**Kick-off: two-armed robot for hoisting-gear assembly**

A company that assembles hoisting gear wants an industrial robot with two arms, a gripper on each, to take over bin picking and fitting. It runs its own cells, and its own fitters repair them with hand tools, so it wants no more than six kinds of spare drive. We plan 200 robots a year.

**Work**
- The first job is DIN 580 M24 eye bolts, 0.74 kg each, lying in a bin.
- Parts lie 800 to 900 mm above the floor. Each arm must reach 600 mm out from its shoulder with the gripper pointing straight down.
- Both hands must work at the bin and at a table a quarter turn away. That turn may take 1.5 s.
- Payload is 10 kg an arm, gripper included, with its centre up to 200 mm from the centre of the tool face in any direction.
- A taught point must repeat within 0.2 mm.
- Elbows must be able to move clear of bin walls while the hand stays put.

**Site**
- The supply is 200 V three-phase, 2.7 kW in all, from a separate cabinet, with air at 6 bar.
- The shop is indoors, oily and dusty. No hose or cable may hang where a bin edge can catch it.
- If power or air fails, the arms stay put and parts stay gripped.
- Position must survive six months unplugged.
- Mass is at most 250 kg with grippers, on at most 600 mm square of floor.
- The floor plates have eight M16 anchors, at 220 and 140 mm from their centre lines, and two 12 mm dowels.
- The customer's tools fit an 80 mm face with four M6 on a 63 mm circle and two 6 mm dowels on 61.4 mm.

**Us**
- Build cost should stay under 60,000 dollars, without the cabinet.
- We are a small foundry and machine shop. Our moulds take one core each, and there is no money for hard tooling.

---

**Where the shoulders go**

I start from the hand. From the wrist's centre to the tool face I need 155 mm, and from there to the middle of a gripped eye 234 mm. With the gripper pointing down at parts 800 to 900 mm high, the wrist's centre is therefore 1,189 to 1,289 mm above the floor. I put the shoulders at 1,200 mm, so that the arm works almost level. Two lengths of 360 mm then reach √(720² − 89²) = 714 mm out at the worst height.

A fixed body with two arms would be cheaper. But the shoulders stand 265 mm to each side and 100 mm forward of the body's centre, and at the side table the far arm would have to reach at least 700 + 265 = 965 mm. So the body turns on a waist.

Six axes can place a hand, but they also fix the elbow. A seventh lets the elbow swing clear of a bin wall. Two arms of seven and the waist make 15 axes.

**What each axis must hold**

The worst case is a level arm with 10 kg centred 200 mm beyond the tool face. The arm's own share is an estimate until castings are weighed.

- Shoulder: 10 × 9.81 × 1.075 = 105 N m, plus about 84 for the arm, makes 189 N m.
- Elbow: 70 + 24 = 94 N m.
- Wrist bend: 35 + 3 = 38 N m.
- Flange roll, with the load 200 mm to the side: 19.6 N m.

Each roll axis sees much the same as the bend axis next to it when the arm is bent square.

Fifteen made-to-measure drives would fill the customer's spares store and spoil the price. One size for all fails too. The bought parts of a shoulder drive weigh 6.3 kg and those of a wrist drive 1.2 kg. Three shoulder drives between forearm and hand would add about 104 N m at the shoulder, 293 in all, where that drive is rated at 252.

I settle on four sizes. Taking motor torque × ratio × 0.78, they give 3.2 × 101 × 0.78 = 252 N m at the shoulder, 110 at the elbow and 41 at the wrist. Each next smaller size would fall short. The hand has no room for the long wrist reducer, so the flange roll has a flat one on the same motor and brake. It is limited to 27 N m, which is enough there but not at the wrist bend.

The waist has the largest size, with 5.4 × 121 × 0.78 = 510 N m. Both arms stretched forward tilt it with about 490 N m. Its output bearing takes 849; the shoulder size would take 580, which leaves little for braking.

**One hollow drive, fifteen times**

Precision planetary gears are cheaper, but 3 arcminutes of backlash over 875 mm is 0.76 mm at the tool face. I choose strain wave reducers, which have practically none. Motors beside the joints with belts would make the arms wider, so every drive is a hollow unit on the joint's own axis: reducer, frameless 200 V motor, brake and absolute encoder. An acetal liner keeps the harness off the spinning shaft. The clear bore falls from 41 mm at the waist to 15 mm at the wrist.

Frames are turned from 6061-T6 bar, shafts from 42CrMo4 tube and yokes from C45. At 200 robots a year, turning needs no tools of its own.

The spring-applied brakes hold 4 × 101 = 404 N m at the shoulder, 182 at the elbow and 51 at the wrist, each above its load. At the flange roll, 51 N m is more than the flat reducer's repeated peak of 37, though under its momentary 71. The controller therefore counts the emergency stops on that axis, and the reducer is changed before they reach the number that its maker allows.

**Castings that serve both arms**

An upper arm link milled from solid would start as a 19 kg block. I cast the links in A356 and heat treat them to T6, with walls of 6 mm at the shoulder down to 4.5 mm at the hand. Each is sand cast round one core and milled from three sides. Flat cast faces fall away 1.2° from the parting. The links suit either arm, so six patterns give twelve castings. Cast covers on 1 mm NBR gaskets close them.

Links hang on the reducers' outputs. A pilot centres each one and a diamond pin only clocks it, so the two don't fight. Torque goes by friction: at the shoulder, eight M6 give 8 × 9.9 kN × 0.15 × 0.05 m = 594 N m against a repeated peak of 433.

The torso is A356 as well, with walls of 8 to 12 mm, because the waist must accelerate it. The pedestal is anchored and never moves, so I make it of cast iron, which is cheap and stiff. Torso and pedestal take one core each, too. A turned steel plate joins the torso to the waist's output. Its screws to the torso stand under two windows, where a straight driver reaches them.

**Picking an eye bolt**

Gripping the ring from outside needs room that a full bin doesn't give. I let two fingers enter the 50 mm eye and spread. Shut, their corners lie on a radius of 21.5 mm, which leaves 3.5 mm all round. A groove 3 mm deep in each finger cradles the ring. The bought gripper pushes with 200 N a jaw at 6 bar. Without air, its spring keeps 60 N on a bolt that weighs 7 N, and a bistable valve stays where it was.

**Harness, assembly and repair**

Each arm's wiring is three harnesses, parted by plugs behind the torso's back plate and under the forearm's cover. Clamps and brackets hold them at a distance from each joint, so that the twist spreads over a long free length. A battery behind a hatch feeds the turn counters.

Drives are built at the bench. The waist drive goes into the pedestal, then plate and torso, then each arm outward, drive by drive. Harnesses are laid as their sections stand, and covers come last. The price of hollow joints is that a fitter who changes a drive in mid-arm must first draw a harness out of its bore.

**Check against the brief**

- Reach: met, 714 mm at the worst height.
- Payload: met by calculation with the arm held still, on every axis but wrist bend and forearm roll. Those two see 38 of 41 N m, which rests on an estimated weight and efficiency, so it isn't shown yet: the hand must be weighed and the drive's torque measured before release. Fast moves at full load are to be tested.
- Quarter turn in 1.5 s: to be tested. At 130°/s the travel takes 0.7 s, which leaves 0.8 s for speeding up and braking.
- Repeat within 0.2 mm: to be tested.
- Elbow clear of bin walls: to be tested in the cell. At 600 mm of reach the elbow still has a circle of about 190 mm radius to swing on.
- Supply: to be tested. Both loaded shoulders lifting at 170°/s take 2 × 189 × 2.97 / 0.78 = 1.4 kW. When more axes move at once, the controller slows them all together before they draw over 2.2 kW. That leaves 0.5 kW for the brakes, which take 115 W, and for the cabinet itself.
- Hoses and cables: inside from foot to tool face, but missed at the gripper, where they bow out to about 65 mm from the tool's axis. Before release, a smooth cover on the tool must enclose them from spool to valve and sensor; the room that it takes in a full bin has to be worked out.
- Oil and dust: to be tested. Covers and panels have gaskets, and the drives have lip seals.
- Power or air failure: met for the eye bolts, by brakes, grip spring and valve. With heavier parts the 60 N of the spring are to be tested. Friction alone would hold 2 × 60 × 0.15 = 18 N, under 2 kg, so fingers for heavier parts must grip by spreading, the only way that the spring pushes, and carry the weight on a ledge or in a groove.
- Six months unplugged: met; 8 Ah at under 1 mA lasts over 8,000 h, or 11 months.
- Mass: to be weighed; 225 kg with grippers is planned.
- Floor: met, 500 mm square. Anchors and tool face are as given.
- Spare drives: met, five kinds.
- Repair with hand tools: to be tried on the first robot. Straight hex drivers reach the drives' screws, but whoever changes a roll drive other than the flange's must also take out the bend drive beyond it.
- Cost: not costed; bought parts, castings and hours must still be priced against the 60,000 dollars. Four drive sizes, shared links, sand casting and turning serve it.

Two weak spots remain. At the ends of the flange's roll the two air hoses bend to an estimated 16 mm radius where 20 is usual. That stays open: their way through hand and spool must be widened, or the roll's travel cut, until they keep 20. Worn hoses are changed at unions under the forearm's cover. And the controller alone limits the travel of waist and arms, which a control fault could overrun; padded stop lugs are still to be drawn, and hold up release. They have to be worked out for full speed with both arms loaded, and may cost some travel on the axes that turn 180° each way. The model still lacks these lugs, the cover on the tool and fingers for heavier parts.

design.py (build123d, millimetres) builds the pieces and their assembly, and ends with product, the parts list, where each made piece names the folder of its shop programs. Its other words: bodies: what moves as one, the first standing still; joins: how the copies of a body hold; joints: a tree, each at 0 in the pose drawn; stops: copies that meet at the end of a range; couples: gears, screws, belts and cables; order: each copy with the way it comes from, and how far; show: about six seconds of the product at work; stands: false if it is held, hung or bolted down; mounted: what a wall, door or bench holds; yearly: how many are made in a year; spec: the ratings, loads, sizes and flows of such a product; drives: what moves each axis; tools: tool points with their payload; harnesses: wires and cables with their ends, holds and runs, cut to length. Part 1 of 4:

FILE: design.py
"""Dual-arm industrial robot with 15 axes, 10 kg an arm, with two parallel grippers."""

from collections import defaultdict
from dataclasses import dataclass, replace
from functools import cache, partial
from math import atan2, copysign, cos, degrees, hypot, radians, sin, sqrt, tan

from build123d import *


def polar(r, angle):
    return r * cos(radians(angle)), r * sin(radians(angle))


def circle_of(r, count, start=0):
    return [polar(r, start + 360 * i / count) for i in range(count)]


def grid(xs, ys):
    return [(x, y) for x in xs for y in ys]


# ---------------------------------------------------------------- axes
WAIST_Z, SHOULDER_Z, SHOULDER_FORWARD, SHOULDER_SIDE = 892, 1200, 100, 265
UPPER_ARM, FOREARM, HAND = 360, 360, 155
AXES = ("shoulder roll", "shoulder bend", "arm roll", "elbow", "forearm roll", "wrist bend", "flange roll")
LIMITS = (180, 110, 170, 135, 180, 110, 180)
SPEEDS = (170, 170, 170, 170, 200, 200, 400)
ARM_RATIO = 101
WAIST_LIMIT, WAIST_SPEED, WAIST_RATIO = 170, 130, 121
WAIST_POSE = 57
POSE = {"right": (1, -10, 25, -103, 117, -77, 42), "left": (-5, -17, -5, -82, 83, -102, -98)}

# ---------------------------------------------------------------- screws and fits
PITCH = {2.5: 0.45, 3: 0.5, 4: 0.7, 5: 0.8, 6: 1, 8: 1.25}
TAP_DRILL = {2.5: 2.05, 3: 2.5, 4: 3.3, 5: 4.2, 6: 5, 8: 6.8}
CLEARANCE = {2.5: 2.9, 3: 3.4, 4: 4.5, 5: 5.5, 6: 6.6, 8: 9}
HEAD = {2.5: 4.5, 3: 5.5, 4: 7, 5: 8.5, 6: 10, 8: 13}  # ISO 4762
HEX_KEY = {2.5: 2, 3: 2.5, 4: 3, 5: 4, 6: 5, 8: 6}
COUNTERBORE = {3: 6, 4: 8, 5: 10, 6: 11, 8: 14}
PLAY, PRESS, LEAD_IN = 0.02, 0.018, 0.5  # on the radius, off the shaft
BEARING_GRIP, BEARING_PLAY = 0.006, 0.011  # on the radius: inner rings are tight, outer rings slide in
DOWEL_GRIP = 0.006  # on the radius: m6 in H7
DIAMOND_LAND, DIAMOND_WAIST = 0.25, 0.8  # a diamond dowel's head: its lands, and its width between them, as shares of the diameter
OUTPUT_HEAD = {4: 4.5, 5: 6, 6: 7, 8: 9}  # by the shank: on an output the head is the larger, so that the dowel can't work back through its link
DOWEL_END_ROOM, DOWEL_SLOT = 0.5, 0.4  # under a head in a blind hole
MARK_D, MARK_DEPTH, MARK_L, SHORT_MARK_L = 6, 1.5, 24, 10  # grooves on both sides of a joint, which a pin lines up at its zero
GASKET, SQUEEZED = 1, 0.8
SEAM, STOCK = 1, 1.5  # the gap between links; what a machined face lies below the cast one
DRAFT = tan(radians(1.2))  # flat cast faces fall away from the parting


@dataclass(frozen=True)
class Actuator:
    """A hollow actuator about Z. The reducer's seat in the frame is z = 0, and the output looks up. Inner sizes"""

    size: int
    body_r: float
    flange_r: float
    flange_t: float
    recess: float  # the flange's front face
    mount: tuple  # screw, length and circle radius: frame to link
    ring: tuple  # reducer to frame
    out: tuple  # next link to output
    tie: tuple  # cap and brake to frame
    dowel: tuple  # diameter and length: one clocks the frame in its link, one the stator and the reducer in the frame
    out_dowel: tuple
    face: float  # the output's face
    ring_h: float  # the outer ring of the crossed roller bearing
    out_r: float
    flex_r: float
    wave_w: float
    shaft_r: float
    bearing: tuple  # number, outer radius, width
    seal_r: float
    bore_r: float
    hub_r: float
    hub_back: float
    yoke_r: float
    gap_r: float
    stator_r: float
    web: float
    overhang: float
    stack: float
    brake_l: float
    key: tuple  # width, length, depth in the shaft (DIN 6885)
    torque: float  # of the motor, N m
    holding: float  # of the brake, N m
    gear: tuple  # the reducer's limits, N m: average load, repeated peak, momentary peak, tilt
    amps: float
    grams: tuple  # flexspline, circular spline, wave generator, stator, magnets, brake
    flat: bool = False
    mounts: int = 8
    mark_r: float = 0  # the collar of the link on a roll output, whose zero grooves go on in the flange

    tag = property(lambda a: f"{a.size}{' flat' * a.flat}")
    out_shank = property(lambda a: a.out_dowel[1] / 2 + DOWEL_END_ROOM)
    out_diamond = property(lambda a: (*a.out_dowel, a.out_shank, OUTPUT_HEAD[a.out_dowel[0]]))
    rise = property(lambda a: a.face - a.recess)
    flange_back = property(lambda a: a.recess - a.flange_t)
    wave_front = property(lambda a: a.face - 3)
    hub_front = property(lambda a: a.wave_front - a.wave_w - COLLAR)
    core_front = property(lambda a: -a.web - 0.5 - a.overhang)
    core_back = property(lambda a: a.core_front - a.stack)
    coil_back = property(lambda a: a.core_back - a.overhang)
    coil_r = property(lambda a: a.tie[2] - a.tie[0] / 2 - 2)
    brake_front = property(lambda a: a.coil_back - 1)
    brake_back = property(lambda a: a.brake_front - a.brake_l)
    frame_back = property(lambda a: a.brake_back + 5)
    back = property(lambda a: a.brake_back - CAP_H)
    spigot_r = property(lambda a: a.body_r - round(a.body_r / 1200, 2))
    seat_r = property(lambda a: a.bearing[1] + BEARING_PLAY)
    register_r = property(lambda a: a.out_r - 1)
    track_r = property(lambda a: a.shaft_r + SHOULDER)
    track_seal_r = property(lambda a: a.seal_r + SHOULDER)
    tail_r = property(lambda a: a.shaft_r - 0.5)
    guide_r = property(lambda a: a.bore_r + LINER_WALL + GUIDE_PLAY)
    board_r = property(lambda a: a.tail_r + 4)
    code_r = property(lambda a: a.board_r + 7)  # inside the encoder plug's latch
    socket_r = property(lambda a: a.coil_r - 1.5)


COLLAR, CAP_H, CAP_WALL, AIR_GAP, LINER_WALL, BRAKE_HUB, SEAL_W = 2.5, 11.5, 2, 0.4, 1.5, 7, 4
SHOULDER, WAVE_WASHER, CODE_HUB, DUST_GAP = 1.5, 0.8, 3, 0.25
GUIDE_H, GUIDE_PLAY, LINER_TIP = 6, 0.25, 6.5  # the liner's free end runs through a guide, which keeps it off the shaft
LINER_GROWTH = 1  # room beyond the last liner's tip; from 20 to 100 C it grows 0.6 more than its actuator
BOARD_POST, BOARD_T, BOARD_HOLES, BOARD_PLUG = 2, 1.6, ((5, -20), (5, 20)), (13.5, -7)
BOARD_ANGLE, MOTOR_ANGLE, BRAKE_ANGLE, MOTOR_SOCKET, BRAKE_SOCKET = -60, 50, 21, CAP_H, CAP_H + 4  # the plugs stand outside the cap
MOTOR_SLEEVE, BRAKE_SLEEVE, BOARD_SLEEVE = (9, 9), (6.4, 7.8), (9, 13)
LATCH_ROOM, LATCH_RAMP = (8.5, 6), (1, 1.4, 2.5)  # Micro-Fit: reach from the socket's middle, and width; the ramp's height, width and length
ENCODER_PINS = ("+5V", "GND", "A", "B", "SCREEN", "BAT")
OUT_ANGLES = [quarter + side for quarter in (45, 135, 225, 315) for side in (-11, 11)]
DOWEL_ANGLE, OUT_DOWEL_ANGLE = 180, 107
PILOT, EFFICIENCY = 2, 0.78

SIZE_17 = Actuator(17, body_r=40, flange_r=50, flange_t=10, recess=6.5, mount=(3, 16, 45), ring=(3, 16, 36), out=(4, 12, 27), tie=(3, 50, 34.5),
                   dowel=(3, 16), out_dowel=(4, 10), face=26.5, ring_h=19,
                   out_r=31, flex_r=22, wave_w=6, shaft_r=12.5, bearing=(6805, 18.5, 7), seal_r=16, bore_r=7.5, hub_r=20.5, hub_back=-13,
                   yoke_r=23, gap_r=25, stator_r=37, web=4, overhang=4, stack=12, brake_l=14, key=(2, 16, 1.2),
                   torque=0.52, holding=0.5, gear=(51, 70, 143, 124), amps=1.3, grams=(270, 290, 50, 240, 30, 330), mounts=16, mark_r=45.5)
# The hand link has no room for the long reducer; the flat one bears the flange's 19.6 N m.
FLAT_17 = replace(SIZE_17, flat=True, flange_t=8, recess=0, mount=(3, 12, 45), face=18.5, ring_h=15.5, gear=(27, 37, 71, 62), grams=(220, 190, 50, 240, 30, 330),
                  mounts=12, mark_r=0)
SIZE_25 = Actuator(25, body_r=55, flange_r=66, flange_t=10, recess=6, mount=(4, 14, 60.5), ring=(4, 20, 50), out=(5, 16, 38.5), tie=(4, 60, 48),
                   dowel=(4, 20), out_dowel=(5, 14), face=34, ring_h=22,
                   out_r=44, flex_r=31.5, wave_w=9, shaft_r=17.5, bearing=(6807, 23.5, 7), seal_r=21, bore_r=11.5, hub_r=26.5, hub_back=-18,
                   yoke_r=30, gap_r=33, stator_r=51.5, web=5, overhang=4.5, stack=17, brake_l=17, key=(3, 18, 1.8),
                   torque=1.4, holding=1.8, gear=(140, 204, 369, 258), amps=2.2, grams=(590, 700, 140, 650, 80, 800), mark_r=66)
SIZE_32 = Actuator(32, body_r=71, flange_r=84, flange_t=12, recess=7, mount=(5, 16, 77.5), ring=(5, 25, 65), out=(6, 20, 50), tie=(4, 70, 63.5),
                   dowel=(4, 20), out_dowel=(6, 16), face=42, ring_h=27,
                   out_r=57, flex_r=41, wave_w=11, shaft_r=22.5, bearing=(6809, 29, 7), seal_r=26, bore_r=15.5, hub_r=33, hub_back=-24,
                   yoke_r=38.5, gap_r=42, stator_r=67, web=6, overhang=5, stack=24, brake_l=20, key=(4, 20, 2.5),
                   torque=3.2, holding=4, gear=(281, 433, 841, 580), amps=4.0, grams=(1230, 1470, 300, 1560, 160, 1600))
SIZE_40 = Actuator(40, body_r=85, flange_r=102, flange_t=16, recess=0, mount=(8, 20, 93), ring=(6, 35, 78), out=(8, 30, 60), tie=(4, 80, 76.5),
                   dowel=(4, 24), out_dowel=(8, 22), face=51, ring_h=33,
                   out_r=68, flex_r=51, wave_w=14, shaft_r=27.5, bearing=(6811, 36, 9), seal_r=31.5, bore_r=20.5, hub_r=41, hub_back=-30,
                   yoke_r=47, gap_r=51, stator_r=80, web=8, overhang=6, stack=28, brake_l=24, key=(4, 22, 2.5),
                   torque=5.4, holding=6, gear=(586, 802, 1530, 849), amps=5.5, grams=(2250, 2350, 600, 2550, 260, 2750))


@dataclass(frozen=True)
class Link:
    """A link, cast in A356 and heat treated to T6. Its bend axis is Z, with the cover above; its roll axis is X, with the tail toward +X."""

    name: str
    carrier: bool  # it holds a bend actuator and hangs on a roll output; the others hang on a bend output and hold a roll actuator
    bend: Actuator
    roll: Actuator
    bend_z: float  # front faces of the two actuators' flanges
    roll_x: float
    r: float  # the keyhole outline: barrel, length and half width of the tail, blend and corner radii
    tail: float
    half: float
    blend: float
    corner: float
    rim: float  # the cover's seat, which falls toward the tail by slope
    slope: float
    dome: float
    drop: float  # share of the dome's height that is lost at the tail
    screws: tuple  # cover screws: angles round the barrel, places along the tail; two more stand in the corners
    collar: tuple  # (radius, x) round the roll axis
    neck: tuple  # rows of x, half width, bottom, top, fullness below and above
    hollow: tuple
    wall: float
    blend_r: float
    bosses: tuple = ()  # on both sides: x, z, the y of the face, size, and the thread for a user's bracket; square if it has none
    edge: float = 1.5  # the radius round the pan's underside
    clamps: tuple = ((0, 0),)  # harness clamps on the web: place on the circle of the output screws, and the way the tongue points
    earth_side: float = 9  # a carrier's earth screw stands between two of the actuator's screws

    seat = property(lambda k: k.bend_z + k.bend.flange_t)
    lip = property(lambda k: k.seat if k.carrier else k.bend_z + SEAM - (k.bend.flange_t if k.shrouds else 0))
    lip_r = property(lambda k: k.r - (4 if k.shrouds else k.edge + 0.1))
    shrouds = property(lambda k: k.r > k.bend.flange_r + 5)
    web_top = property(lambda k: k.bend_z + k.bend.rise + WEB[k.bend.size])
    web_inside = property(lambda k: k.roll_x - k.roll.rise - WEB[k.roll.size])
    plug_x = property(lambda k: k.web_inside - STOCK - HEAD_POCKET)
    run_out = property(lambda k: k.tail + (4 if k.neck else 10))
    end = property(lambda k: k.roll_x - (SEAM if k.carrier else k.roll.flange_t))


WEB = {17: 6, 25: 8, 32: 9, 40: 16}  # a link's wall on a reducer's output
WEB_BORE = {17: 19.5, 25: 28, 32: 36, 40: 42}
LEDGE, LEDGE_DEPTH, COVER_INSET, COVER_WALL, COVER_FOOT, COVER_SCREW_INSET, NOTCH = 12, 13, 1.5, 4, 3.5, 6.5, 8  # ledge and wall
SEAT_L, BACK_FACING, HEAD_POCKET, PLUG_L, SLEEVE_WALL = 15, 6, 7, 4, 3
SILL = (4.5, 58)  # bevel and width of the hand link's inner edge, over which the leads rise from the flange roll's plugs
EARTH_SPOT = (40, STOCK)  # diameter and depth of the bare seat of a carrier's earth screw
CROWN = ((0, 1), (0.32, 0.955), (0.56, 0.84), (0.76, 0.66), (0.89, 0.46), (0.97, 0.25), (1, 0.04))  # height and size of a cover's contours

SHOULDER_LINK = Link("Shoulder", True, SIZE_32, SIZE_32, bend_z=-20, roll_x=158, r=86, tail=127, half=56, blend=50, corner=16, rim=78, slope=0,
                     dome=27, drop=0.4, screws=((60, 110, 157), ()), wall=6, blend_r=8,
                     collar=((87, 100), (87, 129), (77, 131), (77, 157)), neck=(), hollow=())
UPPER_ARM_LINK = Link("Upper arm", False, SIZE_32, SIZE_25, bend_z=20, roll_x=190, r=92, tail=138, half=52, blend=110, corner=16, rim=68, slope=0,
                      dome=32, drop=0.4, screws=((55, 105, 155), ()), wall=6, blend_r=6,
                      collar=((60, 160), (70, 168), (70, 180)), bosses=((-24, 58, 93, 16, 5),), clamps=((0, 180),),
                      neck=((89, 58, -58, 58, 2, 3), (110, 62, -62, 62, 2, 3), (130, 63, -63, 63, 2, 2.7), (150, 63, -63, 63, 2, 2.2),
                            (172, 63, -63, 63, 2, 2)),
                      hollow=((95, 50, -52, 50, 2, 2.6), (119, 57, -57, 57, 2, 2.4), (143, 57.5, -57.5, 57.5, 2, 2.1), (166, 57.5, -57.5, 57.5, 2, 2)))
ELBOW_LINK = Link("Elbow", True, SIZE_25, SIZE_25, bend_z=-13, roll_x=170, r=68, tail=136, half=47, blend=70, corner=15, rim=57, slope=0,
                  dome=25, drop=0.45, screws=((80, 140), (72,)), wall=5, blend_r=6,
                  collar=((59, 133), (SIZE_25.mark_r, 158), (SIZE_25.mark_r, 169)), bosses=((92, 38, 49.5, 24, 0), (150, 6, 68, 18, 5)), earth_side=14,
                  neck=((74, 30, 4, 44, 2.4, 3), (90, 39, -12, 47, 2.3, 3), (106, 44, -32, 50, 2.2, 3), (122, 51, -48, 53, 2, 2.6), (138, 57, -57, 55, 2, 2)),
                  hollow=((78, 22, 10, 38, 2.4, 3), (92, 33, -6, 40, 2.3, 3), (106, 38, -24, 41, 2.2, 3), (122, 45, -41, 42, 2, 2.6),
                          (136, 48, -48, 42, 2, 2.4)))
FOREARM_LINK = Link("Forearm", False, SIZE_25, SIZE_17, bend_z=13, roll_x=222, r=68, tail=136, half=42, blend=130, corner=15, rim=57, slope=0,
                    dome=26, drop=0.45, screws=((80, 145), (82,)), wall=5, blend_r=8,
                    collar=((47, 164), (58, 171), (58, 180), (54, 183), (53, 212)), bosses=((-16, 48, 70, 12, 4),), edge=5,
                    clamps=((0, 0), (90, 0), (180, -90)),
                    neck=((79, 9, -42, 44, 2.4, 3), (94, 24, -49, 48, 2.1, 3), (109, 38, -50, 50, 2, 3), (124, 46, -50, 49, 2, 2.8), (140, 50, -50, 50, 2, 2.6),
                          (157, 50, -50, 50, 2, 2.1), (174, 50, -50, 50, 2, 2)),
                    hollow=((88, 10, -38, 38, 2.2, 3), (106, 28, -44, 41, 2, 3), (124, 41, -45, 42, 2, 2.6), (146, 45, -45, 44, 2, 2.1),
                            (170, 45, -45, 45, 2, 2), (196, 45, -45, 45, 2, 2)))
WRIST_LINK = Link("Wrist", True, SIZE_17, SIZE_17, bend_z=-18, roll_x=138, r=50, tail=116, half=32, blend=50, corner=14, rim=60, slope=6,
                  dome=13, drop=0.2, screws=((75, 140), ()), wall=4.5, blend_r=3.5,
                  collar=((45, 110), (SIZE_17.mark_r, 137)), bosses=((124, 16, 50, 14, 4),), earth_side=0,
                  neck=((52, 24, -3, 36, 2.6, 3), (68, 28, -10, 38, 2.5, 3), (84, 30, -20, 39, 2.3, 3), (100, 36, -34.5, 40, 2.1, 2.4), (114, 40, -40, 40, 2, 2)),
                  hollow=((60, 18, 2, 30, 2.6, 3), (78, 24, -10, 32, 2.4, 3), (96, 29, -23, 33, 2.2, 2.5), (112, 33, -33, 33, 2, 2)))
HAND_LINK = Link("Hand", False, SIZE_17, FLAT_17, bend_z=18, roll_x=126, r=50, tail=71, half=44, blend=60, corner=15, rim=48, slope=0,
                 dome=25, drop=0, screws=((90, 180), ()), wall=4.5, blend_r=5,
                 collar=((48, 96), (56, 100), (56, 106), (53, 108), (53, 118)), bosses=((-10, 39, 52.5, 12, 4),),
                 neck=((52, 44, -48, 50, 2, 2.6), (62, 52, -53, 53, 2, 2.5), (75, 54, -54, 54, 2, 2.2), (89, 54, -54, 54, 2, 2), (103, 54, -54, 54, 2, 2)),
                 hollow=((56.5, 40, -44, 43, 2, 2.2), (70, 47, -48, 44, 2, 2.1), (86, 48, -48, 47, 2, 2), (102, 47, -47, 47, 2, 2)))
LINKS = (SHOULDER_LINK, UPPER_ARM_LINK, ELBOW_LINK, FOREARM_LINK, WRIST_LINK, HAND_LINK)

# ---------------------------------------------------------------- pedestal and torso
FOOT, FOOT_T, FOOT_CORNER, FOOT_Y = 500, 25, 70, 92.5
FOOT_RIDGE = FOOT / 2 * DRAFT  # the foot's top falls to both sides, for draft
FOOT_OPENING, ANCHOR_SEAT = 180, 26
ANCHORS = [(sx * a, FOOT_Y + sy * b) for a, b in ((220, 140), (140, 220)) for sx in (-1, 1) for sy in (-1, 1)]
DOWELS = [(-190, FOOT_Y + 190), (-200, FOOT_Y - 200)]
ANCHOR_D, DOWEL_D, COLUMN_R, PEDESTAL_WALL, TORSO_WALL = 18, 12, 122, 14, 10  # holes and walls
# Rows of height, half width, front, back, fullness in front and behind
PEDESTAL = ((10, 214, -122, 306, 2, 2), (136, 193, -122, 264, 2, 2), (262, 172, -122, 222, 2, 2), (388, 152, -122, 182, 2, 2), (514, 135, -122, 148, 2, 2),
            (640, 124, -122, 126, 2, 2), (766, 122, -122, 122, 2, 2), (WAIST_Z, 122, -122, 122, 2, 2))
TORSO = ((WAIST_Z + SEAM, 122, -122, 122, 2, 2), (945, 122, -122, 123, 2, 2), (995, 123, -124, 123, 2.1, 2.1), (1045, 125, -136, 115, 2.7, 2.5),
         (1095, 126, -163, 92, 3.4, 3.2), (1150, 126, -190, 56, 4, 3.8), (1205, 124, -196, 19, 4, 4), (1255, 120, -180, -16, 4, 4))
CHEST_R, CHEST_HALF, CHEST_CROWN, CHEST_RIDGE, CHEST_EDGE = 121, 130, 3, 4, 5
CHEST_BLEND, LAMP_BLEND = 30, 30
LAMP_Z, LAMP_SEAT = 1338, ((1290, 127, 76), (1306, 116, 62), (1322, 93, 52), (1338, 70, 42))
LAMP_PLATE, LAMP_SCREWS, SIGN_SCREWS = (62, 34), grid((-51, 51), (-12, 12)), grid((-22, 22), (14,))
LAMP_WINDOW = (84, 36)
SIGN_W, SIGN_H, SIGN_T, SIGN_FOOT = 145, 50, 3, (66, 24)  # thickness and foot
CHEST_MARKS, CHEST_MARK_D, CHEST_PLUGS = 36, 36, 66
HALF_RING, HALF_RING_SCREWS = (79, 114, 2), [polar(107, angle) for angle in (-70, 0, 70)]
HALF_RING_GAP = MARK_D + 1  # the zero pin passes between the halves
WAIST_FACE = WAIST_Z - 12
WAIST_SEAT, DECK_T = WAIST_FACE - SIZE_40.flange_t, 22
WAIST_OUTPUT, WAIST_PLATE_R, TORSO_BORE = WAIST_FACE + SIZE_40.face, 106, 70
# The torso's screws stand under the lamp window and the back window, for a straight driver
TORSO_SCREWS, TORSO_DOWEL, TORSO_EARTH = grid((-33, -11, 11, 33), (-91,)) + grid((-45, -23, 23, 45), (77,)), (88, 0), (0, 79)
TORSO_PIN, TORSO_PLAY = (8, 24), 0.07  # the dowel between waist plate and torso, and the play on the radius of the plate's land
SHOULDER_FACE = SHOULDER_SIDE - SHOULDER_LINK.roll_x
SHOULDER_SEAT, SEAT_WALL = SHOULDER_FACE - SIZE_32.flange_t, 16
RIB, PEDESTAL_RIBS, TORSO_RIB = (8, 40), ((9, 400), (9, 650)), (-4, 1050)  # cast cross ribs with posts that the harnesses are tied to
POST_PITCH, RIB_WINDOW = 28, 19
EARTH_TAB = (-52, 355, 24)  # under the lower rib: x and z of its thread, width

# ---------------------------------------------------------------- panels: x to the right and y up, seen from behind
SHEET = 3


def back_face(y, z, lean):
    return Plane((0, y, z), x_dir=(-1, 0, 0), z_dir=(0, cos(radians(lean)), sin(radians(lean))))


PANEL_AT, PANEL, PANEL_WINDOW = back_face(200, 235, 19), (180, 335), (148, 300)
PANEL_SCREWS = grid((-82, 0, 82), (-159, 159)) + grid((-82, 82), (-80, 0, 80))
USER_SOCKETS, AIR_INLETS = grid((-53, -21, 11), (120,)), grid((31, 59), (67, 30, -7))
SQUARE_SOCKETS, SQUARE_SOCKET, SQUARE_SCREWS = grid((-27,), (65, 0)), ((66, 46), (48, 32)), grid((-29, 29), (-19, 19))
OBLONG_SOCKETS, OBLONG_SOCKET, OBLONG_SCREWS = grid((36, -36), (-58, -100)), ((66, 28), (48, 22)), grid((-29, 29), (0,))
EARTH_STUD, EARTH_LUG, AIR_BORE = (58, 125), 0.8, 2.5
PORT_D, PORT_PITCH, SOCKET_DEPTH = 16, 1, 16
HATCH_AT, HATCH, HATCH_WINDOW, HATCH_SCREWS = back_face(111, 765, 0), (80, 110), (56, 84), grid((-33, 33), (-48, 48))
BATTERY, BATTERY_SCREWS, BATTERY_PLUGS = (46, 56, 17), grid((0,), (-34, 34)), grid((14, -14, 0), (-20,))
BACK_LEAN = 32
BACK_AT, BACK, BACK_WINDOW, BACK_SCREWS = back_face(82, 1118, BACK_LEAN), (150, 100), (122, 72), grid((-66, 66), (-41, 41))
BACK_PAD, BACK_PORTS = (152, 102), grid((0, -40, 40), (8,))
CLAMP_W, CLAMP_T, CLAMP_H, CLAMP_RISER, CLAMP_TIE, CLAMP_L = 9, 1.5, 7.6, 6.5, 16, 22
TIE_NOTCH, BRACKET_FOOT, BRACKET_ANGLE, BRACKET_TIE, BRACKET_L = (5, 3), 8, 45, 40, 46

# ---------------------------------------------------------------- tool flange and gripper: z runs out from the flange's face
FLANGE_R, FLANGE_BORE, FLANGE_THREADS, FLANGE_DOWELS = 40, 17, 63, 61.4
FLANGE_T = HAND - HAND_LINK.roll_x - FLAT_17.face
ADAPTER_T, SPIGOT_R, SPOOL_DISC, SPOOL_R, SPOOL_END, SPOOL_BORE, SPOOL_WINDOW = 14, 22, 25, 23, 68, 20, (54, 18)
HOSE_WINDOW = (43, 18)  # across the stem, for a hose to each side
LOCK_HEAD = 11.2  # ISO 10642 M5
# Two dowels stand in the flange. The round one ends in the adapter; the diamond one clocks the adapter about it, and the spool about its spigot.
TOOL_DOWEL, TOOL_DOWEL_SEAT, SPOOL_DOWEL_SEAT = (6, 20), 7, 8  # the spool's holes are blind, so that neither can drop out
TOOL_DIAMOND = (6, 28, TOOL_DOWEL_SEAT, 6)  # diameter, length, length of the shank, and the head's hole
GRIPPER_PLATE, GRIPPER = (76, 64, 14), (68, 60, 90)
GRIPPER_SCREWS, STEM_SCREWS = grid((-26, 26), (-20, 20)), grid((-14, 14), (-9, 9))
GRIPPER_Z = SPOOL_END + GRIPPER_PLATE[2]
GRIPPER_END = GRIPPER_Z + GRIPPER[2]
JAW, JAW_SLIDE, JAW_X, JAW_STROKE = (30, 22, 8), 22, 20, (-8, 1)
FINGER, FINGER_X, FINGER_ROOT, FINGER_TIP = (8, 16, 65), 4, 3.5, 1.5  # the blade, its place on the jaw, its root radius and its lead-in
FINGER_FOOT, FINGER_SCREWS = 7, grid((-11, 11), (0,))
VALVE, VALVE_Z, GUARD, VALVE_SCREWS = (66, 38, 22), 135, (86, 46, 2), grid((-12, 12), (0,))
SENSOR, SENSOR_Z, SENSOR_SCREWS = (30, 46, 18), 128, grid((0,), (-12, 12))
EYE_OUT, EYE_IN, EYE_COLLAR, EYE_SHANK, EYE_Z, EYE_ANGLE = 90, 50, (50, 14), (24, 36), 234, -80  # DIN 580 M24
EYE_RING = ((EYE_OUT + EYE_IN) / 4, (EYE_OUT - EYE_IN) / 4)


# ================================================================ outer forms
def turned(*outline, on=Plane.XY):
    """An outline of (radius, height) revolved about the normal of a plane; a third number rounds that corner."""
    with BuildPart() as body:
        with BuildSketch(Plane(on.origin, on.x_dir, -on.y_dir)) as half:
            with BuildLine():
                Polyline([p[:2] for p in outline], close=True)
            make_face()
            for r, z, radius in (p for p in outline if len(p) > 2):
                fillet(half.vertices().sort_by_distance((r, z, 0))[0], radius)
        revolve(axis=Axis(on.origin, on.z_dir))
    return body.part


def above(z):
    return Plane.XY.offset(z)


def below(z):
    return Plane((0, 0, z), x_dir=(1, 0, 0), z_dir=(0, 0, -1))


def tube(inner, outer, z0, z1, on=Plane.XY):
    return turned((inner, z0), (outer, z0), (outer, z1), (inner, z1), on=on)


def smooth(points):
    return Face(Wire([Edge.make_spline([Vector(p) for p in points], periodic=True, parameters=list(range(len(points) + 1)))]))


def lofted(rows, upright=False):
    """A smooth body through rounded sections, along X or upright."""
    sections = []
    for along, half, low, high, full_low, full_high in rows:
        points = []
        for c, s in circle_of(1, 24, 90):
            full = full_high if s > 0 else full_low
            reach = (abs(c) ** full + abs(s) ** full) ** (-1 / full)
            across, up = half * reach * c, (high + low) / 2 + (high - low) / 2 * reach * s
            points.append((across, up, along) if upright else (along, across, up))
        sections.append(smooth(points))
    with BuildPart() as body:
        loft(sections)
    return body.part


def thinned(rows, wall):
    return [(z, half - wall, low + wall, high - wall, *full) for z, half, low, high, *full in rows]


def half_keyhole(k, inset=0):
    """One side of a link's outline, from the barrel's nose to the middle of the tail."""
    meet = sqrt((k.r + k.blend) ** 2 - (k.half + k.blend) ** 2)
    angle = degrees(atan2(k.half + k.blend, meet))
    r, half, tail, corner = k.r - inset, k.half - inset, k.tail - inset, k.corner - inset
    with BuildLine() as side:
        ThreePointArc((-r, 0), polar(r, 120), polar(r, angle))
        RadiusArc(polar(r, angle), (meet, half), -(k.blend + inset))
        Line((meet, half), (tail - corner, half))
        RadiusArc((tail - corner, half), (tail, half - corner), corner)
        Line((tail, half - corner), (tail, 0))
    return side.wire()


@cache
def keyhole(k, inset=0):
    side = half_keyhole(k, inset)
    with BuildSketch() as outline:
        make_face([*side.edges(), *side.mirror(Plane.XZ).edges()])
    return outline.sketch


def rim_plane(k):
    return Plane(Pos(0, 0, k.rim) * Rot(0, k.slope, 0))


def seam_edges(body, *parts):
    """The edges in which the parts of a body run into each other."""
    return [e for e in body.edges() if sum(p.shell().distance_to(e @ 0.5) < 0.001 for p in parts) > 1]


def draft_wedge(on):
    """What a cast face loses as it falls away to both sides of the parting, y = 0."""
    with BuildPart() as wedge:
        with BuildSketch(Plane(on.origin, on.y_dir, on.x_dir).offset(-200)):
            with BuildLine():
                face = Spline([(y, DRAFT * (4 - hypot(y, 4))) for y in range(-100, 101, 5)])
                Polyline(face @ 1, (100, 300), (-100, 300), face @ 0)
            make_face()
        extrude(amount=400, dir=on.x_dir)
    return wedge.part


def toward_nose(x):
    return Plane((x, 0, 0), x_dir=(0, 0, 1), z_dir=(-1, 0, 0))


@cache
def pan(k):
    """Barrel and tail of a link, left high enough for the cover's seat to be faced."""
    with BuildPart() as body:
        with BuildSketch(above(k.lip)):
            add(keyhole(k))
        extrude(amount=k.rim - k.lip + 22, dir=(0, 0, 1))
        add(draft_wedge(below(k.lip + STOCK)), mode=Mode.SUBTRACT)
        fillet(body.faces().sort_by(Axis.Z)[0].edges(), k.edge)
    return body.part


def collar(k):
    (r, x), *rest = k.collar
    return turned(*([(0, x - 2), (r, x, 2)] if k.neck else [(0, x), (r, x)]), *rest, (0, k.end), on=Plane.YZ)


@cache
def link_neck(k):
    start, corner = (k.neck[0][0], min(5, k.neck[0][1] / 6)) if k.neck else (k.collar[0][1], 10)
    with BuildPart() as neck:
        add(lofted(k.neck) if k.neck else collar(k))
        if not (k.carrier and k.neck):
            add(draft_wedge(toward_nose(start + 0.3)), mode=Mode.SUBTRACT)
            fillet(neck.faces().sort_by(Axis.X)[0].edges(), corner)
    return neck.part


@cache
def link_form(k):
    """Pan and neck, blended into each other."""
    with BuildPart() as form:
        add([pan(k), link_neck(k)])
        fillet(seam_edges(form.part, pan(k), link_neck(k)), k.blend_r)
    return form.part


def boss_faces(k):
    return [(Plane((x, side * y, z), x_dir=(1, 0, 0), z_dir=(0, side, 0)), size, thread) for x, z, y, size, thread in k.bosses for side in (-1, 1)]


def bosses(k):
    parts = []
    for on, size, thread in boss_faces(k):
        with BuildPart() as boss:
            with BuildSketch(on):
                Circle(size / 2) if thread else RectangleRounded(size, size, 5)
            extrude(amount=size if thread else 6, dir=-on.z_dir, taper=-5)
        parts.append(boss.part)
    return parts


@cache
def link_skin(k):
    with BuildPart() as skin:
        add(link_form(k))
        if k.neck:
            add(collar(k))
        if k.bosses:
            add(bosses(k))
        add(tube(0, k.lip_r, k.lip, k.lip + 6))
        with BuildSketch(rim_plane(k)):
            with Locations((k.run_out, 0)):
                Rectangle(400, 300, align=(Align.MAX, Align.CENTER))
        extrude(amount=60, mode=Mode.SUBTRACT)
    return skin.part


def dome(k, inset, height, sunk=0):
    """A cover's crown over the keyhole outline: highest over the joint, lower at the tail."""
    side, crown = half_keyhole(k, inset), (k.tail - k.r) / 3
    half = [side @ (i / 30) for i in range(31)]
    outline = [(p.X, p.Y) for p in half] + [(p.X, -p.Y) for p in half[-2:0:-1]]
    sections = []
    for rise, size in CROWN:
        points = [(crown + (x - crown) * size, y * size) for x, y in outline]
        sections.append(smooth([(x, y, (height + sunk) * rise - sunk - k.dome * rise * k.drop * (x + k.r / 4) / k.tail / 1.5) for x, y in points]))
    with BuildPart() as body:
        loft(sections)
    return body.part


@cache
def pedestal_skin():
    with BuildPart() as skin:
        with BuildSketch():
            with Locations((0, FOOT_Y)):
                RectangleRounded(FOOT, FOOT, FOOT_CORNER)
        extrude(amount=FOOT_T + 2 * FOOT_RIDGE)
        with BuildSketch(Plane.XZ):
            Polygon((-FOOT, 0), (FOOT, 0), (FOOT, FOOT_T - FOOT_RIDGE), (0, FOOT_T + FOOT_RIDGE), (-FOOT, FOOT_T - FOOT_RIDGE), align=None)
        extrude(amount=FOOT, both=True, mode=Mode.INTERSECT)
        add(lofted(PEDESTAL, upright=True))
    return skin.part


CHEST = Plane((0, -SHOULDER_FORWARD, SHOULDER_Z), x_dir=(0, 0, -1), z_dir=(1, 0, 0))


def lamp_seat(wall=0):
    return lofted([(z - wall, a - wall, wall - SHOULDER_FORWARD - b, b - SHOULDER_FORWARD - wall, 2, 2) for z, a, b in LAMP_SEAT], upright=True)


def chest():
    """The barrel between the shoulders, which falls to both sides of the parting."""
    with BuildPart() as barrel:
        with BuildSketch(Plane(CHEST.origin, CHEST.x_dir, -CHEST.y_dir)) as half:
            with BuildLine():
                fall = CHEST_CROWN / (hypot(CHEST_HALF, CHEST_RIDGE) - CHEST_RIDGE)
                crown = Spline([(CHEST_R + CHEST_CROWN - fall * (hypot(x, CHEST_RIDGE) - CHEST_RIDGE), x) for x in range(-CHEST_HALF, CHEST_HALF + 1, 5)])
                Polyline(crown @ 1, (0, CHEST_HALF), (0, -CHEST_HALF), crown @ 0)
            make_face()
            fillet(half.vertices().group_by(Axis.X)[-1], CHEST_EDGE)
        revolve(axis=Axis(CHEST.origin, CHEST.z_dir))
    return barrel.part


@cache
def torso_skin():
    barrel, column, lamp = chest(), lofted(TORSO, upright=True), lamp_seat()
    with BuildPart() as skin:
        add([barrel, column, lamp])
        fillet(seam_edges(skin.part, barrel, column), CHEST_BLEND)
        fillet(seam_edges(skin.part, barrel, lamp), LAMP_BLEND)
    return skin.part


# ================================================================ holes and bores, shared with the programs
UP, DOWN = (Align.CENTER, Align.CENTER, Align.MIN), (Align.CENTER, Align.CENTER, Align.MAX)


@dataclass
class Holes:
    """Like holes in one face. A blind thread is drilled two pitches deeper than it is tapped."""

    on: Plane
    points: list
    d: float
    depth: float
    tapped: bool = False
    through: bool = False
    sink: tuple = ()  # a counterbore's diameter and depth
    reamed: bool = False


@dataclass
class Bore:
    """A stepped bore under a face: radius and depth of each step, and whether it is a fit."""

    on: Plane
    steps: list


@dataclass
class Marks:
    """Zero grooves under a face. The pin lies on the radius r on both sides of a joint; where the rim is larger, or is a bore, the groove is a slot."""

    on: Plane
    r: float
    rim: float
    length: float = SHORT_MARK_L
    angles: tuple = (90, 270)

    pin_r = property(lambda m: m.r + MARK_D / 2 - MARK_DEPTH)
    open_r = property(lambda m: m.rim + (MARK_D if m.rim >= m.r else -MARK_D))


def thread_depth(d, engaged):
    return round(engaged + 1.5 * PITCH[d] + 0.2, 1)


def drill(*groups):
    """Cuts holes in the part that is being built."""
    tools = []
    for h in groups:
        steps = [(h.sink[0] / 2, h.sink[1])] if h.sink else []
        steps.append((h.d / 2, h.depth))
        if h.tapped and not h.through:
            steps.append((TAP_DRILL[h.d] / 2, h.depth + 2 * PITCH[h.d]))
        tops = [0, *(depth for _, depth in steps)]
        tool = turned((0, 0), *[(r, -z) for (r, depth), top in zip(steps, tops) for z in (top, depth)], (0, -tops[-1]))
        tools += [h.on.location * Pos(x, y) * tool for x, y in h.points]
    add(tools, mode=Mode.SUBTRACT)


def bore(*bores):
    """Cuts bores in the part that is being built; seats and cable ways start with a lead-in."""
    for b in bores:
        outline, top = [(0, 0)], 0
        for r, depth, fit in b.steps:
            mouth = [(r + LEAD_IN, -top), (r, -top - LEAD_IN)] if fit or depth == b.steps[-1][1] else [(r, -top)]
            outline += [*mouth, (r, -depth)]
            top = depth
        add(turned(*outline, (0, -top), on=b.on), mode=Mode.SUBTRACT)


def mark(*groups):
    """Cuts zero grooves in the part that is being built."""
    for m in groups:
        with BuildPart(mode=Mode.PRIVATE) as grooves:
            with BuildSketch(m.on):
                with Locations(*[Rot(0, 0, angle) * Pos((m.pin_r + m.open_r) / 2, 0) for angle in m.angles]):
                    SlotCenterToCenter(abs(m.open_r - m.pin_r), MARK_D)
            extrude(amount=-m.length)
        add(grooves.part, mode=Mode.SUBTRACT)


def mount_points(a):
    return circle_of(a.mount[2], a.mounts, 180 / a.mounts)


def ring_points(a):
    return circle_of(a.ring[2], 12, 15)


def out_points(a):
    return [polar(a.out[2], angle) for angle in OUT_ANGLES]


def tie_points(a):
    return circle_of(a.tie[2], 3)


def head_room(a):
    return a.out[2] + HEAD[a.out[0]] / 2 + 1


def mount_threads(a, on):
    d, length, _ = a.mount
    return Holes(on, mount_points(a), d, thread_depth(d, length - a.flange_t + d), tapped=True)


def seen_from(on, at, r, angle):
    """A place on an actuator, in the coordinates of the face that it meets."""
    x, y, _ = on.to_local_coords((at * Pos(*polar(r, angle))).position)
    return [(x, y)]


def mount_dowel_hole(a, on, at):
    d, length = a.dowel
    return Holes(on, seen_from(on, at, a.mount[2], DOWEL_ANGLE), d, length - a.flange_t + 1.5, reamed=True)


def output_dowel_hole(a, on, at):
    return Holes(on, seen_from(on, at, a.out[2], OUT_DOWEL_ANGLE), a.out_dowel[0], WEB[a.size], through=True, reamed=True)


def output_socket(a, on, depth, r=None):
    """Room for a reducer, the pilot on its output and the seat of the liner guide."""
    return Bore(on, [(r or a.body_r + 1, depth - PILOT, False), (a.out_r, depth, True), (WEB_BORE[a.size], depth + WEB[a.size] + STOCK, True)])


def output_holes(a, socket):
    return Holes(socket.on.offset(-socket.steps[1][1]), out_points(a), CLEARANCE[a.out[0]], WEB[a.size], through=True)


# ================================================================ links and covers
FLIP = Rot(180, 0, 0)


def bend_place(k):
    return Pos(0, 0, k.bend_z) * (FLIP if k.carrier else Pos()) * Pos(0, 0, -k.bend.recess)


def roll_place(k):
    return Plane((k.roll_x, 0, 0), x_dir=(0, 0, 1), z_dir=(-1 if k.carrier else 1, 0, 0)).location * Pos(0, 0, -k.roll.recess)


def bend_bore(k):
    if k.carrier:
        return Bore(below(k.lip), [(k.bend.body_r, SEAT_L, True)])
    return output_socket(k.bend, below(k.lip), k.bend_z + k.bend.rise - k.lip, k.bend.flange_r + 1.5 if k.shrouds else None)


def roll_bore(k):
    if k.carrier:
        return output_socket(k.roll, Plane.YZ.offset(k.end), k.roll.rise - SEAM)
    return Bore(Plane.YZ.offset(k.end), [(k.roll.body_r, k.end - k.hollow[-1][0], True)])


def cover_screws(k):
    """Place of each cover screw, and the way that its notch opens."""
    round_barrel, along_tail = k.screws
    dx, dy = polar(k.corner - COVER_SCREW_INSET, 45)
    side = [(*polar(k.r - COVER_SCREW_INSET, angle), angle) for angle in round_barrel]
    side.append((k.tail - k.corner + dx, k.half - k.corner + dy, 45))
    meet, reach = sqrt((k.r + k.blend) ** 2 - (k.half + k.blend) ** 2), k.blend + COVER_SCREW_INSET
    for x in along_tail:
        rise = sqrt(reach**2 - (meet - x) ** 2)
        side.append((x, k.half + k.blend - rise, degrees(atan2(rise, meet - x))))
    return side + [(x, -y, -angle) for x, y, angle in side if y > 1]


def driver_hole(k):
    return HEAD[k.roll.out[0]] + 1.5


def driver_points(k):
    """The output screws that a driver reaches from outside, as (y, z) in the link."""
    return [(y, z) for y, z in out_points(k.roll) if z < 0]


def clamp_feet(k):
    return [polar(k.bend.out[2], angle) for angle, _ in k.clamps]


def earth_point(k):
    if k.carrier:
        return sqrt(k.bend.mount[2] ** 2 - k.earth_side**2), k.earth_side, k.lip + SEAT_L - EARTH_SPOT[1]
    return 0, -k.bend.out[2], k.web_top


def link_holes(k):
    """A link's holes by the side that they are drilled from."""
    holes = {"rim": [Holes(rim_plane(k), [p[:2] for p in cover_screws(k)], 4, thread_depth(4, 10 - COVER_FOOT), tapped=True)],
             "jig": [Holes(on, [(0, 0)], d, 1.2 * d, tapped=True) for on, _, d in boss_faces(k) if d]}
    x, y, _ = earth_point(k)
    if k.carrier:
        on, out = below(k.lip), output_holes(k.roll, roll_bore(k))
        holes["bend"] = [mount_threads(k.bend, on), mount_dowel_hole(k.bend, on, bend_place(k)), Holes(on, [(x, -y)], 4, SEAT_L, tapped=True, through=True)]
        holes["roll"] = [out, output_dowel_hole(k.roll, out.on, roll_place(k))]
        holes["jig"].append(Holes(Plane((k.r, 0, 0), x_dir=(0, -1, 0), z_dir=(-1, 0, 0)), driver_points(k), driver_hole(k),
                                  k.web_inside - BACK_FACING / 2 - k.r, through=True))
    else:
        on, out = Plane.YZ.offset(k.end), output_holes(k.bend, bend_bore(k))
        holes["bend"] = [out, output_dowel_hole(k.bend, out.on, bend_place(k)),
                         Holes(out.on, [(x, -y) for x, y in (*clamp_feet(k), (x, y))], 4, WEB[k.bend.size], tapped=True, through=True)]
        holes["roll"] = [mount_threads(k.roll, on), mount_dowel_hole(k.roll, on, roll_place(k))]
    return holes


def bend_marks(k):
    """The upper arm's skirt is slotted down to the shoulder's barrel."""
    return Marks(below(k.lip), SHOULDER_LINK.r if k.shrouds else k.r, k.r, SHORT_MARK_L if k.bend is SIZE_17 else MARK_L)


def roll_marks(k):
    """The shoulder's groove runs over its collar toward a slot in the torso; the others run through the actuators' flanges."""
    if k is SHOULDER_LINK:
        (r, start), _, (_, end), _ = k.collar
        return Marks(Plane.YZ.offset(end), r, r, end - start, (270,))
    return Marks(Plane.YZ.offset(k.end), k.roll.mark_r, k.collar[-1][0], angles=(0, 180))


def cover_opening(k):
    with BuildSketch() as opening:
        add(keyhole(k, LEDGE))
        with Locations((k.tail - k.wall - 1 - LEDGE, 0)):
            RectangleRounded(2 * LEDGE, 26, 6)
    return opening.sketch


def web_spot(k):
    """The machined seat of the output screws and the harness clamp, under the cover."""
    return k.bend.out[2] + CLAMP_RISER + 2.5


def sill(x, z):
    bevel, width = SILL
    with BuildPart() as cut:
        with BuildSketch(Plane.XZ):
            Polygon((x - bevel - 1, z + 1), (x + 1, z - bevel - 1), (x + 1, z + 1), align=None)
        extrude(amount=width / 2, both=True)
    return cut.part


@cache
def link_room(k, above_rim=1):
    """What the core leaves hollow."""
    floor = k.lip + 2 + k.wall
    ledge = rim_plane(k).offset(-LEDGE_DEPTH)
    with BuildPart() as room:
        with BuildSketch(above(floor)):
            add(keyhole(k, k.wall))
        extrude(amount=k.rim, dir=(0, 0, 1))
        split(bisect_by=ledge, keep=Keep.BOTTOM)
        fillet([e for f in room.faces().filter_by(GeomType.PLANE) if abs(f.normal_at().Z) > 0.9 for e in f.edges()], 3)
        with BuildSketch(ledge.offset(-4)):
            add(cover_opening(k))
        extrude(amount=LEDGE_DEPTH + 4 + above_rim, dir=ledge.z_dir)
        if k.hollow:
            add(lofted(k.hollow))
        if k is HAND_LINK:
            add(sill(k.hollow[0][0], floor))
        if k.carrier:
            inside, r = k.web_inside - STOCK, head_room(k.roll) + 1.5
            split(bisect_by=Plane.YZ.offset(inside - 1), keep=Keep.BOTTOM)
            for y, z in driver_points(k) if k.neck else ():
                add(Pos(0, y, z) * tube(0, driver_hole(k) / 2 + SLEEVE_WALL, k.r, k.plug_x, on=Plane.YZ), mode=Mode.SUBTRACT)
            add(turned((0, inside), (r, inside, 1), (r, k.plug_x, 2), (0, k.plug_x), on=Plane.YZ))
            add(turned((0, k.lip), (k.r + 0.5, k.lip), (k.r + 0.5, k.lip + SEAT_L, 2), (0, k.lip + SEAT_L)), mode=Mode.SUBTRACT)
        else:
            r = max(bend_bore(k).steps[0][0] + k.wall, k.r - k.wall) + 0.7
            add(turned((0, k.lip), (r, k.lip), (r, k.web_top + STOCK, 5), (0, k.web_top + STOCK)), mode=Mode.SUBTRACT)
    return room.part


def earth_spot(k):
    x, y, z = earth_point(k)
    share = 1 - (EARTH_SPOT[0] / 2 - 6) / hypot(x, y)
    return share * x, share * y, z


def make_link(k):
    with BuildPart() as link:
        add(link_skin(k))
        add(link_room(k), mode=Mode.SUBTRACT)
        if k.carrier:
            add(tube(0, head_room(k.roll), k.web_inside - BACK_FACING, k.web_inside, on=Plane.YZ), mode=Mode.SUBTRACT)
            add(tube(0, EARTH_SPOT[0] / 2, 0, 3, on=Plane(earth_spot(k))), mode=Mode.SUBTRACT)
        else:
            add(tube(0, web_spot(k), k.web_top, k.web_top + 3), mode=Mode.SUBTRACT)
        if k.shrouds:
            add(tube(0, k.lip_r + 0.1, k.lip - 5, k.lip), mode=Mode.SUBTRACT)
        bore(bend_bore(k), roll_bore(k))
        drill(*[h for side in link_holes(k).values() for h in side])
        mark(bend_marks(k), roll_marks(k))
    return link.part


@cache
def cover_room(k):
    with BuildPart() as room:
        add(dome(k, COVER_INSET + COVER_WALL + 1, k.dome - COVER_WALL, sunk=0.5))
        with Locations(*[(x, y, -1) for x, y, _ in cover_screws(k)]):
            Cone(NOTCH / 2 + COVER_WALL + 0.3, NOTCH / 2 + COVER_WALL, k.dome, align=UP, mode=Mode.SUBTRACT)
    return room.part

def cover_skin(k, seats=COVER_FOOT):
    """The crown with a cast notch for each screw."""
    with BuildPart() as skin:
        add(dome(k, COVER_INSET, k.dome))
        with BuildSketch(above(seats)):
            with Locations(*[Pos(x, y) * Rot(0, 0, angle) * Pos(NOTCH / 2, 0) for x, y, angle in cover_screws(k)]):
                SlotCenterToCenter(NOTCH, NOTCH)
        extrude(amount=k.dome, taper=-1.5, mode=Mode.SUBTRACT)
    return skin.part


def make_cover(k):
    with BuildPart() as cover:
        add(cover_skin(k))
        add(cover_room(k), mode=Mode.SUBTRACT)
        drill(Holes(above(COVER_FOOT), [p[:2] for p in cover_screws(k)], CLEARANCE[4], COVER_FOOT, through=True))
    return cover.part


# ================================================================ pedestal and torso
def slab(on, size, corner, z0, z1, larger=0):
    with BuildPart() as block:
        with BuildSketch(on.offset(z0)):
            RectangleRounded(size[0] + 2 * larger, size[1] + 2 * larger, corner + larger)
        extrude(amount=z1 - z0)
    return block.part


def drafted_slab(on, size, corner, z0, z1):
    """A slab whose sides fall away from the parting, x = 0."""
    x, y = size[0] / 2, size[1] / 2
    with BuildPart() as block:
        with BuildSketch(on.offset(z0)) as plan:
            Polygon((x, y), (0, y + x * DRAFT), (-x, y), (-x, -y), (0, -y - x * DRAFT), (x, -y), align=None)
            fillet([v for v in plan.vertices() if abs(v.X) > 1], corner)
        extrude(amount=z1 - z0)
    return block.part


def cross_rib(y, z, posts=3):
    with BuildPart() as rib:
        with BuildSketch(Plane((0, y, z), x_dir=(1, 0, 0), z_dir=(0, -1, 0))):
            Rectangle(FOOT, RIB[1])
            if (y, z) == PEDESTAL_RIBS[0]:
                x, height, width = EARTH_TAB
                SlotCenterPoint((x, (height - z) / 2), (x, height - z), width)
            with GridLocations(POST_PITCH, 0, posts + 1, 1):
                RectangleRounded(RIB_WINDOW, RIB_WINDOW, 3, mode=Mode.SUBTRACT)
        extrude(amount=RIB[0] / 2, both=True)
    return rib.part


PEDESTAL_EARTH = Plane((EARTH_TAB[0], PEDESTAL_RIBS[0][0] + RIB[0] / 2, EARTH_TAB[1]), x_dir=(1, 0, 0), z_dir=(0, 1, 0))
PEDESTAL_MARK, TORSO_MARK = Marks(above(WAIST_Z), COLUMN_R, COLUMN_R, angles=(90,)), Marks(below(WAIST_Z + SEAM), COLUMN_R, COLUMN_R, angles=(270,))
PEDESTAL_OPENINGS = ((PANEL_AT, PANEL, PANEL_WINDOW), (HATCH_AT, HATCH, HATCH_WINDOW))
WAIST_BORE = Bore(above(WAIST_Z), [(SIZE_40.flange_r + 2, WAIST_Z - WAIST_SEAT, False), (SIZE_40.body_r, WAIST_Z - WAIST_SEAT + DECK_T, True)])
WAIST_AT = Pos(0, 0, WAIST_FACE) * Rot(0, 0, 45)
PEDESTAL_HOLES = {
    "foot": [Holes(below(0), [(x, -y) for x, y in ANCHORS], ANCHOR_D, FOOT_T + 5, through=True),
             Holes(below(0), [(x, -y) for x, y in DOWELS], DOWEL_D, FOOT_T + 5, through=True)],
    "top": [Holes(above(WAIST_SEAT), mount_points(SIZE_40), SIZE_40.mount[0], DECK_T, tapped=True, through=True)],
    "dowel": [mount_dowel_hole(SIZE_40, above(WAIST_SEAT), WAIST_AT)],
    "back": [Holes(PANEL_AT, PANEL_SCREWS, 5, thread_depth(5, 12 - SHEET), tapped=True),
             Holes(HATCH_AT, HATCH_SCREWS, 4, thread_depth(4, 10 - SHEET), tapped=True),
             Holes(PEDESTAL_EARTH, [(0, 0)], 5, RIB[0], tapped=True, through=True)],
}


@cache
def pedestal_room():
    with BuildPart() as room:
        add(lofted(thinned(PEDESTAL, PEDESTAL_WALL), upright=True))
        split(bisect_by=above(WAIST_SEAT - DECK_T), keep=Keep.BOTTOM)
        split(bisect_by=above(FOOT_T), keep=Keep.TOP)
        with Locations((0, FOOT_Y, -1)):
            Cylinder(FOOT_OPENING, FOOT_T + 2, align=UP)
        for on, plate, window in PEDESTAL_OPENINGS:
            add(slab(on, plate, 8, -PEDESTAL_WALL - 2, 60, larger=PEDESTAL_WALL), mode=Mode.SUBTRACT)
            add(slab(on, window, 8, -PEDESTAL_WALL - 4, 1))
            add(slab(on, plate, 8, 0, 50, larger=2))
    return room.part


def make_pedestal():
    with BuildPart() as pedestal:
        add(pedestal_skin())
        add(pedestal_room().cut(*[cross_rib(*rib) for rib in PEDESTAL_RIBS]), mode=Mode.SUBTRACT)
        bore(WAIST_BORE)
        drill(Holes(above(FOOT_T + 6), ANCHORS, ANCHOR_SEAT, 6))
        drill(*[h for side in PEDESTAL_HOLES.values() for h in side])
        mark(PEDESTAL_MARK)
    return pedestal.part


def shoulder_plane(side, x):
    return Plane((side * x, -SHOULDER_FORWARD, SHOULDER_Z), x_dir=(0, side, 0), z_dir=(side, 0, 0))


def shoulder_place(side):
    return shoulder_plane(side, SHOULDER_FACE - SIZE_32.recess).location * Rot(0, 0, -90 + 45 * side)


LAMP_AT = Plane((0, -SHOULDER_FORWARD, LAMP_Z), x_dir=(1, 0, 0), z_dir=(0, 0, 1))
BREAST = Plane((0, -SHOULDER_FORWARD - CHEST_R - CHEST_CROWN, SHOULDER_Z), x_dir=(1, 0, 0), z_dir=(0, -1, 0))
TORSO_SEAT = WAIST_OUTPUT + WEB[40]
TORSO_FLOOR, TORSO_SPOT = TORSO_SEAT + WEB[40], 104.5
TORSO_SOCKET = Bore(below(WAIST_Z + SEAM), [(WAIST_PLATE_R, TORSO_SEAT - WAIST_Z - SEAM, True), (TORSO_BORE, TORSO_FLOOR + STOCK - WAIST_Z - SEAM, False)])
SHOULDER_BORES = {side: Bore(shoulder_plane(side, CHEST_HALF),
                             [(SIZE_32.flange_r + 1.5, CHEST_HALF - SHOULDER_SEAT, False), (SIZE_32.body_r, CHEST_HALF - SHOULDER_SEAT + SEAT_WALL, True)])
                             for side in (-1, 1)}
SHOULDER_MARKS = {side: Marks(b.on, roll_marks(SHOULDER_LINK).r, b.steps[0][0], angles=(90,)) for side, b in SHOULDER_BORES.items()}
RING_SCREWS = [(way * x, y) for way in (1, -1) for x, y in HALF_RING_SCREWS]
TORSO_HOLES = {
    "waist": [Holes(below(TORSO_SEAT), [(x, -y) for x, y in points], d, WEB[40], through=True, **kind) for points, d, kind in (
        (TORSO_SCREWS, CLEARANCE[8], {}), ([TORSO_DOWEL], TORSO_PIN[0], {"reamed": True}), ([TORSO_EARTH], 5, {"tapped": True}))],
    "lamp": [Holes(LAMP_AT, LAMP_SCREWS, 4, thread_depth(4, 10 - SHEET), tapped=True)],
    "back": [Holes(BACK_AT, BACK_SCREWS, 4, thread_depth(4, 10 - SHEET), tapped=True)],
    "breast": [Holes(BREAST, grid((-CHEST_MARKS, CHEST_MARKS), (0,)), CHEST_MARK_D, 3.5),
               Holes(BREAST, grid((-CHEST_PLUGS, CHEST_PLUGS), (0,)), 4, 16, tapped=True, through=True, sink=(10, 4))],
    **{side: [mount_threads(SIZE_32, shoulder_plane(side, SHOULDER_SEAT)), mount_dowel_hole(SIZE_32, shoulder_plane(side, SHOULDER_SEAT), shoulder_place(side)),
              Holes(shoulder_plane(side, CHEST_HALF), RING_SCREWS, 4, thread_depth(4, 8 - HALF_RING[2]), tapped=True)] for side in (-1, 1)},
}


@cache
def torso_room():
    inside, half = CHEST_R - TORSO_WALL + 2, CHEST_HALF - TORSO_WALL - 2
    with BuildPart() as room:
        add(lofted(thinned(TORSO, TORSO_WALL + 1), upright=True))
        split(bisect_by=above(TORSO_FLOOR + STOCK), keep=Keep.TOP)
        add(turned((0, -half), (inside, -half, 6), (inside, half, 6), (0, half), on=CHEST))
        add(lamp_seat(TORSO_WALL + 2))
        for side in (-1, 1):
            boss = SIZE_32.flange_r + 1.5 + TORSO_WALL
            add(turned((0, -SEAT_WALL), (boss, -SEAT_WALL, 5), (boss, 40), (0, 40), on=shoulder_plane(side, SHOULDER_SEAT)), mode=Mode.SUBTRACT)
        add(slab(BACK_AT, BACK, 14, -15, 10, larger=2), mode=Mode.SUBTRACT)
        add(slab(BACK_AT, BACK_WINDOW, 14, -30, 12))
        add(cross_rib(*TORSO_RIB, posts=5), mode=Mode.SUBTRACT)
    return room.part


def make_torso():
    with BuildPart() as torso:
        add(torso_skin())
        add(drafted_slab(BACK_AT, BACK_PAD, 15, -20, 0))
        add(torso_room(), mode=Mode.SUBTRACT)
        add(tube(0, TORSO_SPOT, TORSO_FLOOR, TORSO_FLOOR + BACK_FACING), mode=Mode.SUBTRACT)
        add(slab(LAMP_AT, LAMP_WINDOW, 8, -TORSO_WALL - 4, 0), mode=Mode.SUBTRACT)
        bore(TORSO_SOCKET, *SHOULDER_BORES.values())
        drill(*[h for side in TORSO_HOLES.values() for h in side])
        mark(TORSO_MARK, *SHOULDER_MARKS.values())
    return torso.part


WAIST_PLATE_HOLES = [Holes(above(WEB[40]), out_points(SIZE_40), CLEARANCE[SIZE_40.out[0]], WEB[40], through=True),
                     output_dowel_hole(SIZE_40, above(WEB[40]), Pos()),
                     Holes(above(WEB[40]), [TORSO_DOWEL], TORSO_PIN[0], TORSO_PIN[1] / 2 + 1, reamed=True),
                     Holes(above(WEB[40]), TORSO_SCREWS, 8, WEB[40] + PILOT, tapped=True, through=True)]


def waist_plate_rim():
    """A short land centres the torso; below it the rim is relieved, so that it can't jam."""
    r, top = WAIST_PLATE_R - TORSO_PLAY, WEB[40]
    return [(r - LEAD_IN, -PILOT), (r - LEAD_IN, top - 2 * PILOT - LEAD_IN), (r, top - 2 * PILOT), (r, top - LEAD_IN), (r - LEAD_IN, top)]


def make_waist_plate():
    """The flange between the waist's output and the torso"""
    hole, pilot, c = WEB_BORE[40], SIZE_40.out_r, LEAD_IN
    with BuildPart() as plate:
        add(turned((hole, WEB[40]), *waist_plate_rim()[::-1], (pilot + c, -PILOT), (pilot, c - PILOT), (pilot, 0), (hole + c, 0), (hole, c)))
        drill(*WAIST_PLATE_HOLES)
    return plate.part


# ================================================================ sheet pieces
def rounds(points, d):
    with Locations(*points):
        Circle(d / 2, mode=Mode.SUBTRACT)


def socket_screws(places, screws):
    return [(x + dx, y + dy) for x, y in places for dx, dy in screws]


SOCKET_THREADS = socket_screws(SQUARE_SOCKETS, SQUARE_SCREWS) + socket_screws(OBLONG_SOCKETS, OBLONG_SCREWS)


def make_connector_panel():
    with BuildPart() as panel:
        with BuildSketch():
            RectangleRounded(*PANEL, 8)
            rounds(PANEL_SCREWS, CLEARANCE[5])
            rounds(USER_SOCKETS + AIR_INLETS, PORT_D)
            rounds(SOCKET_THREADS, 3)
            rounds([EARTH_STUD], 5)
            for places, (_, shell) in ((SQUARE_SOCKETS, SQUARE_SOCKET), (OBLONG_SOCKETS, OBLONG_SOCKET)):
                with Locations(*places):
                    RectangleRounded(shell[0] + 0.6, shell[1] + 0.6, 3, mode=Mode.SUBTRACT)
        extrude(amount=SHEET)
    return panel.part


def make_battery_hatch():
    with BuildPart() as hatch:
        with BuildSketch():
            RectangleRounded(*HATCH, 8)
            rounds(HATCH_SCREWS, CLEARANCE[4])
            rounds(BATTERY_SCREWS, 3)
        extrude(amount=SHEET)
    return hatch.part


def make_back_plate():
    with BuildPart() as plate:
        with BuildSketch():
            RectangleRounded(*BACK, 14)
            rounds(BACK_SCREWS, CLEARANCE[4])
            rounds(BACK_PORTS, PORT_D)
        extrude(amount=SHEET)
    return plate.part


def make_lamp_plate():
    with BuildPart() as plate:
        with BuildSketch():
            SlotOverall(2 * LAMP_PLATE[0], 2 * LAMP_PLATE[1])
            rounds(LAMP_SCREWS, CLEARANCE[4])
            rounds(SIGN_SCREWS, 3)
        extrude(amount=SHEET)
    return plate.part


def gasket(outline, opening, screws, d):
    """Cut from rubber sheet"""
    with BuildPart() as sheet:
        with BuildSketch():
            add(outline)
            add(opening, mode=Mode.SUBTRACT)
            rounds(screws, CLEARANCE[d])
        extrude(amount=GASKET, dir=(0, 0, 1))
    return sheet.part


def make_cover_gasket(k):
    return gasket(keyhole(k, COVER_INSET), cover_opening(k), [p[:2] for p in cover_screws(k)], 4)
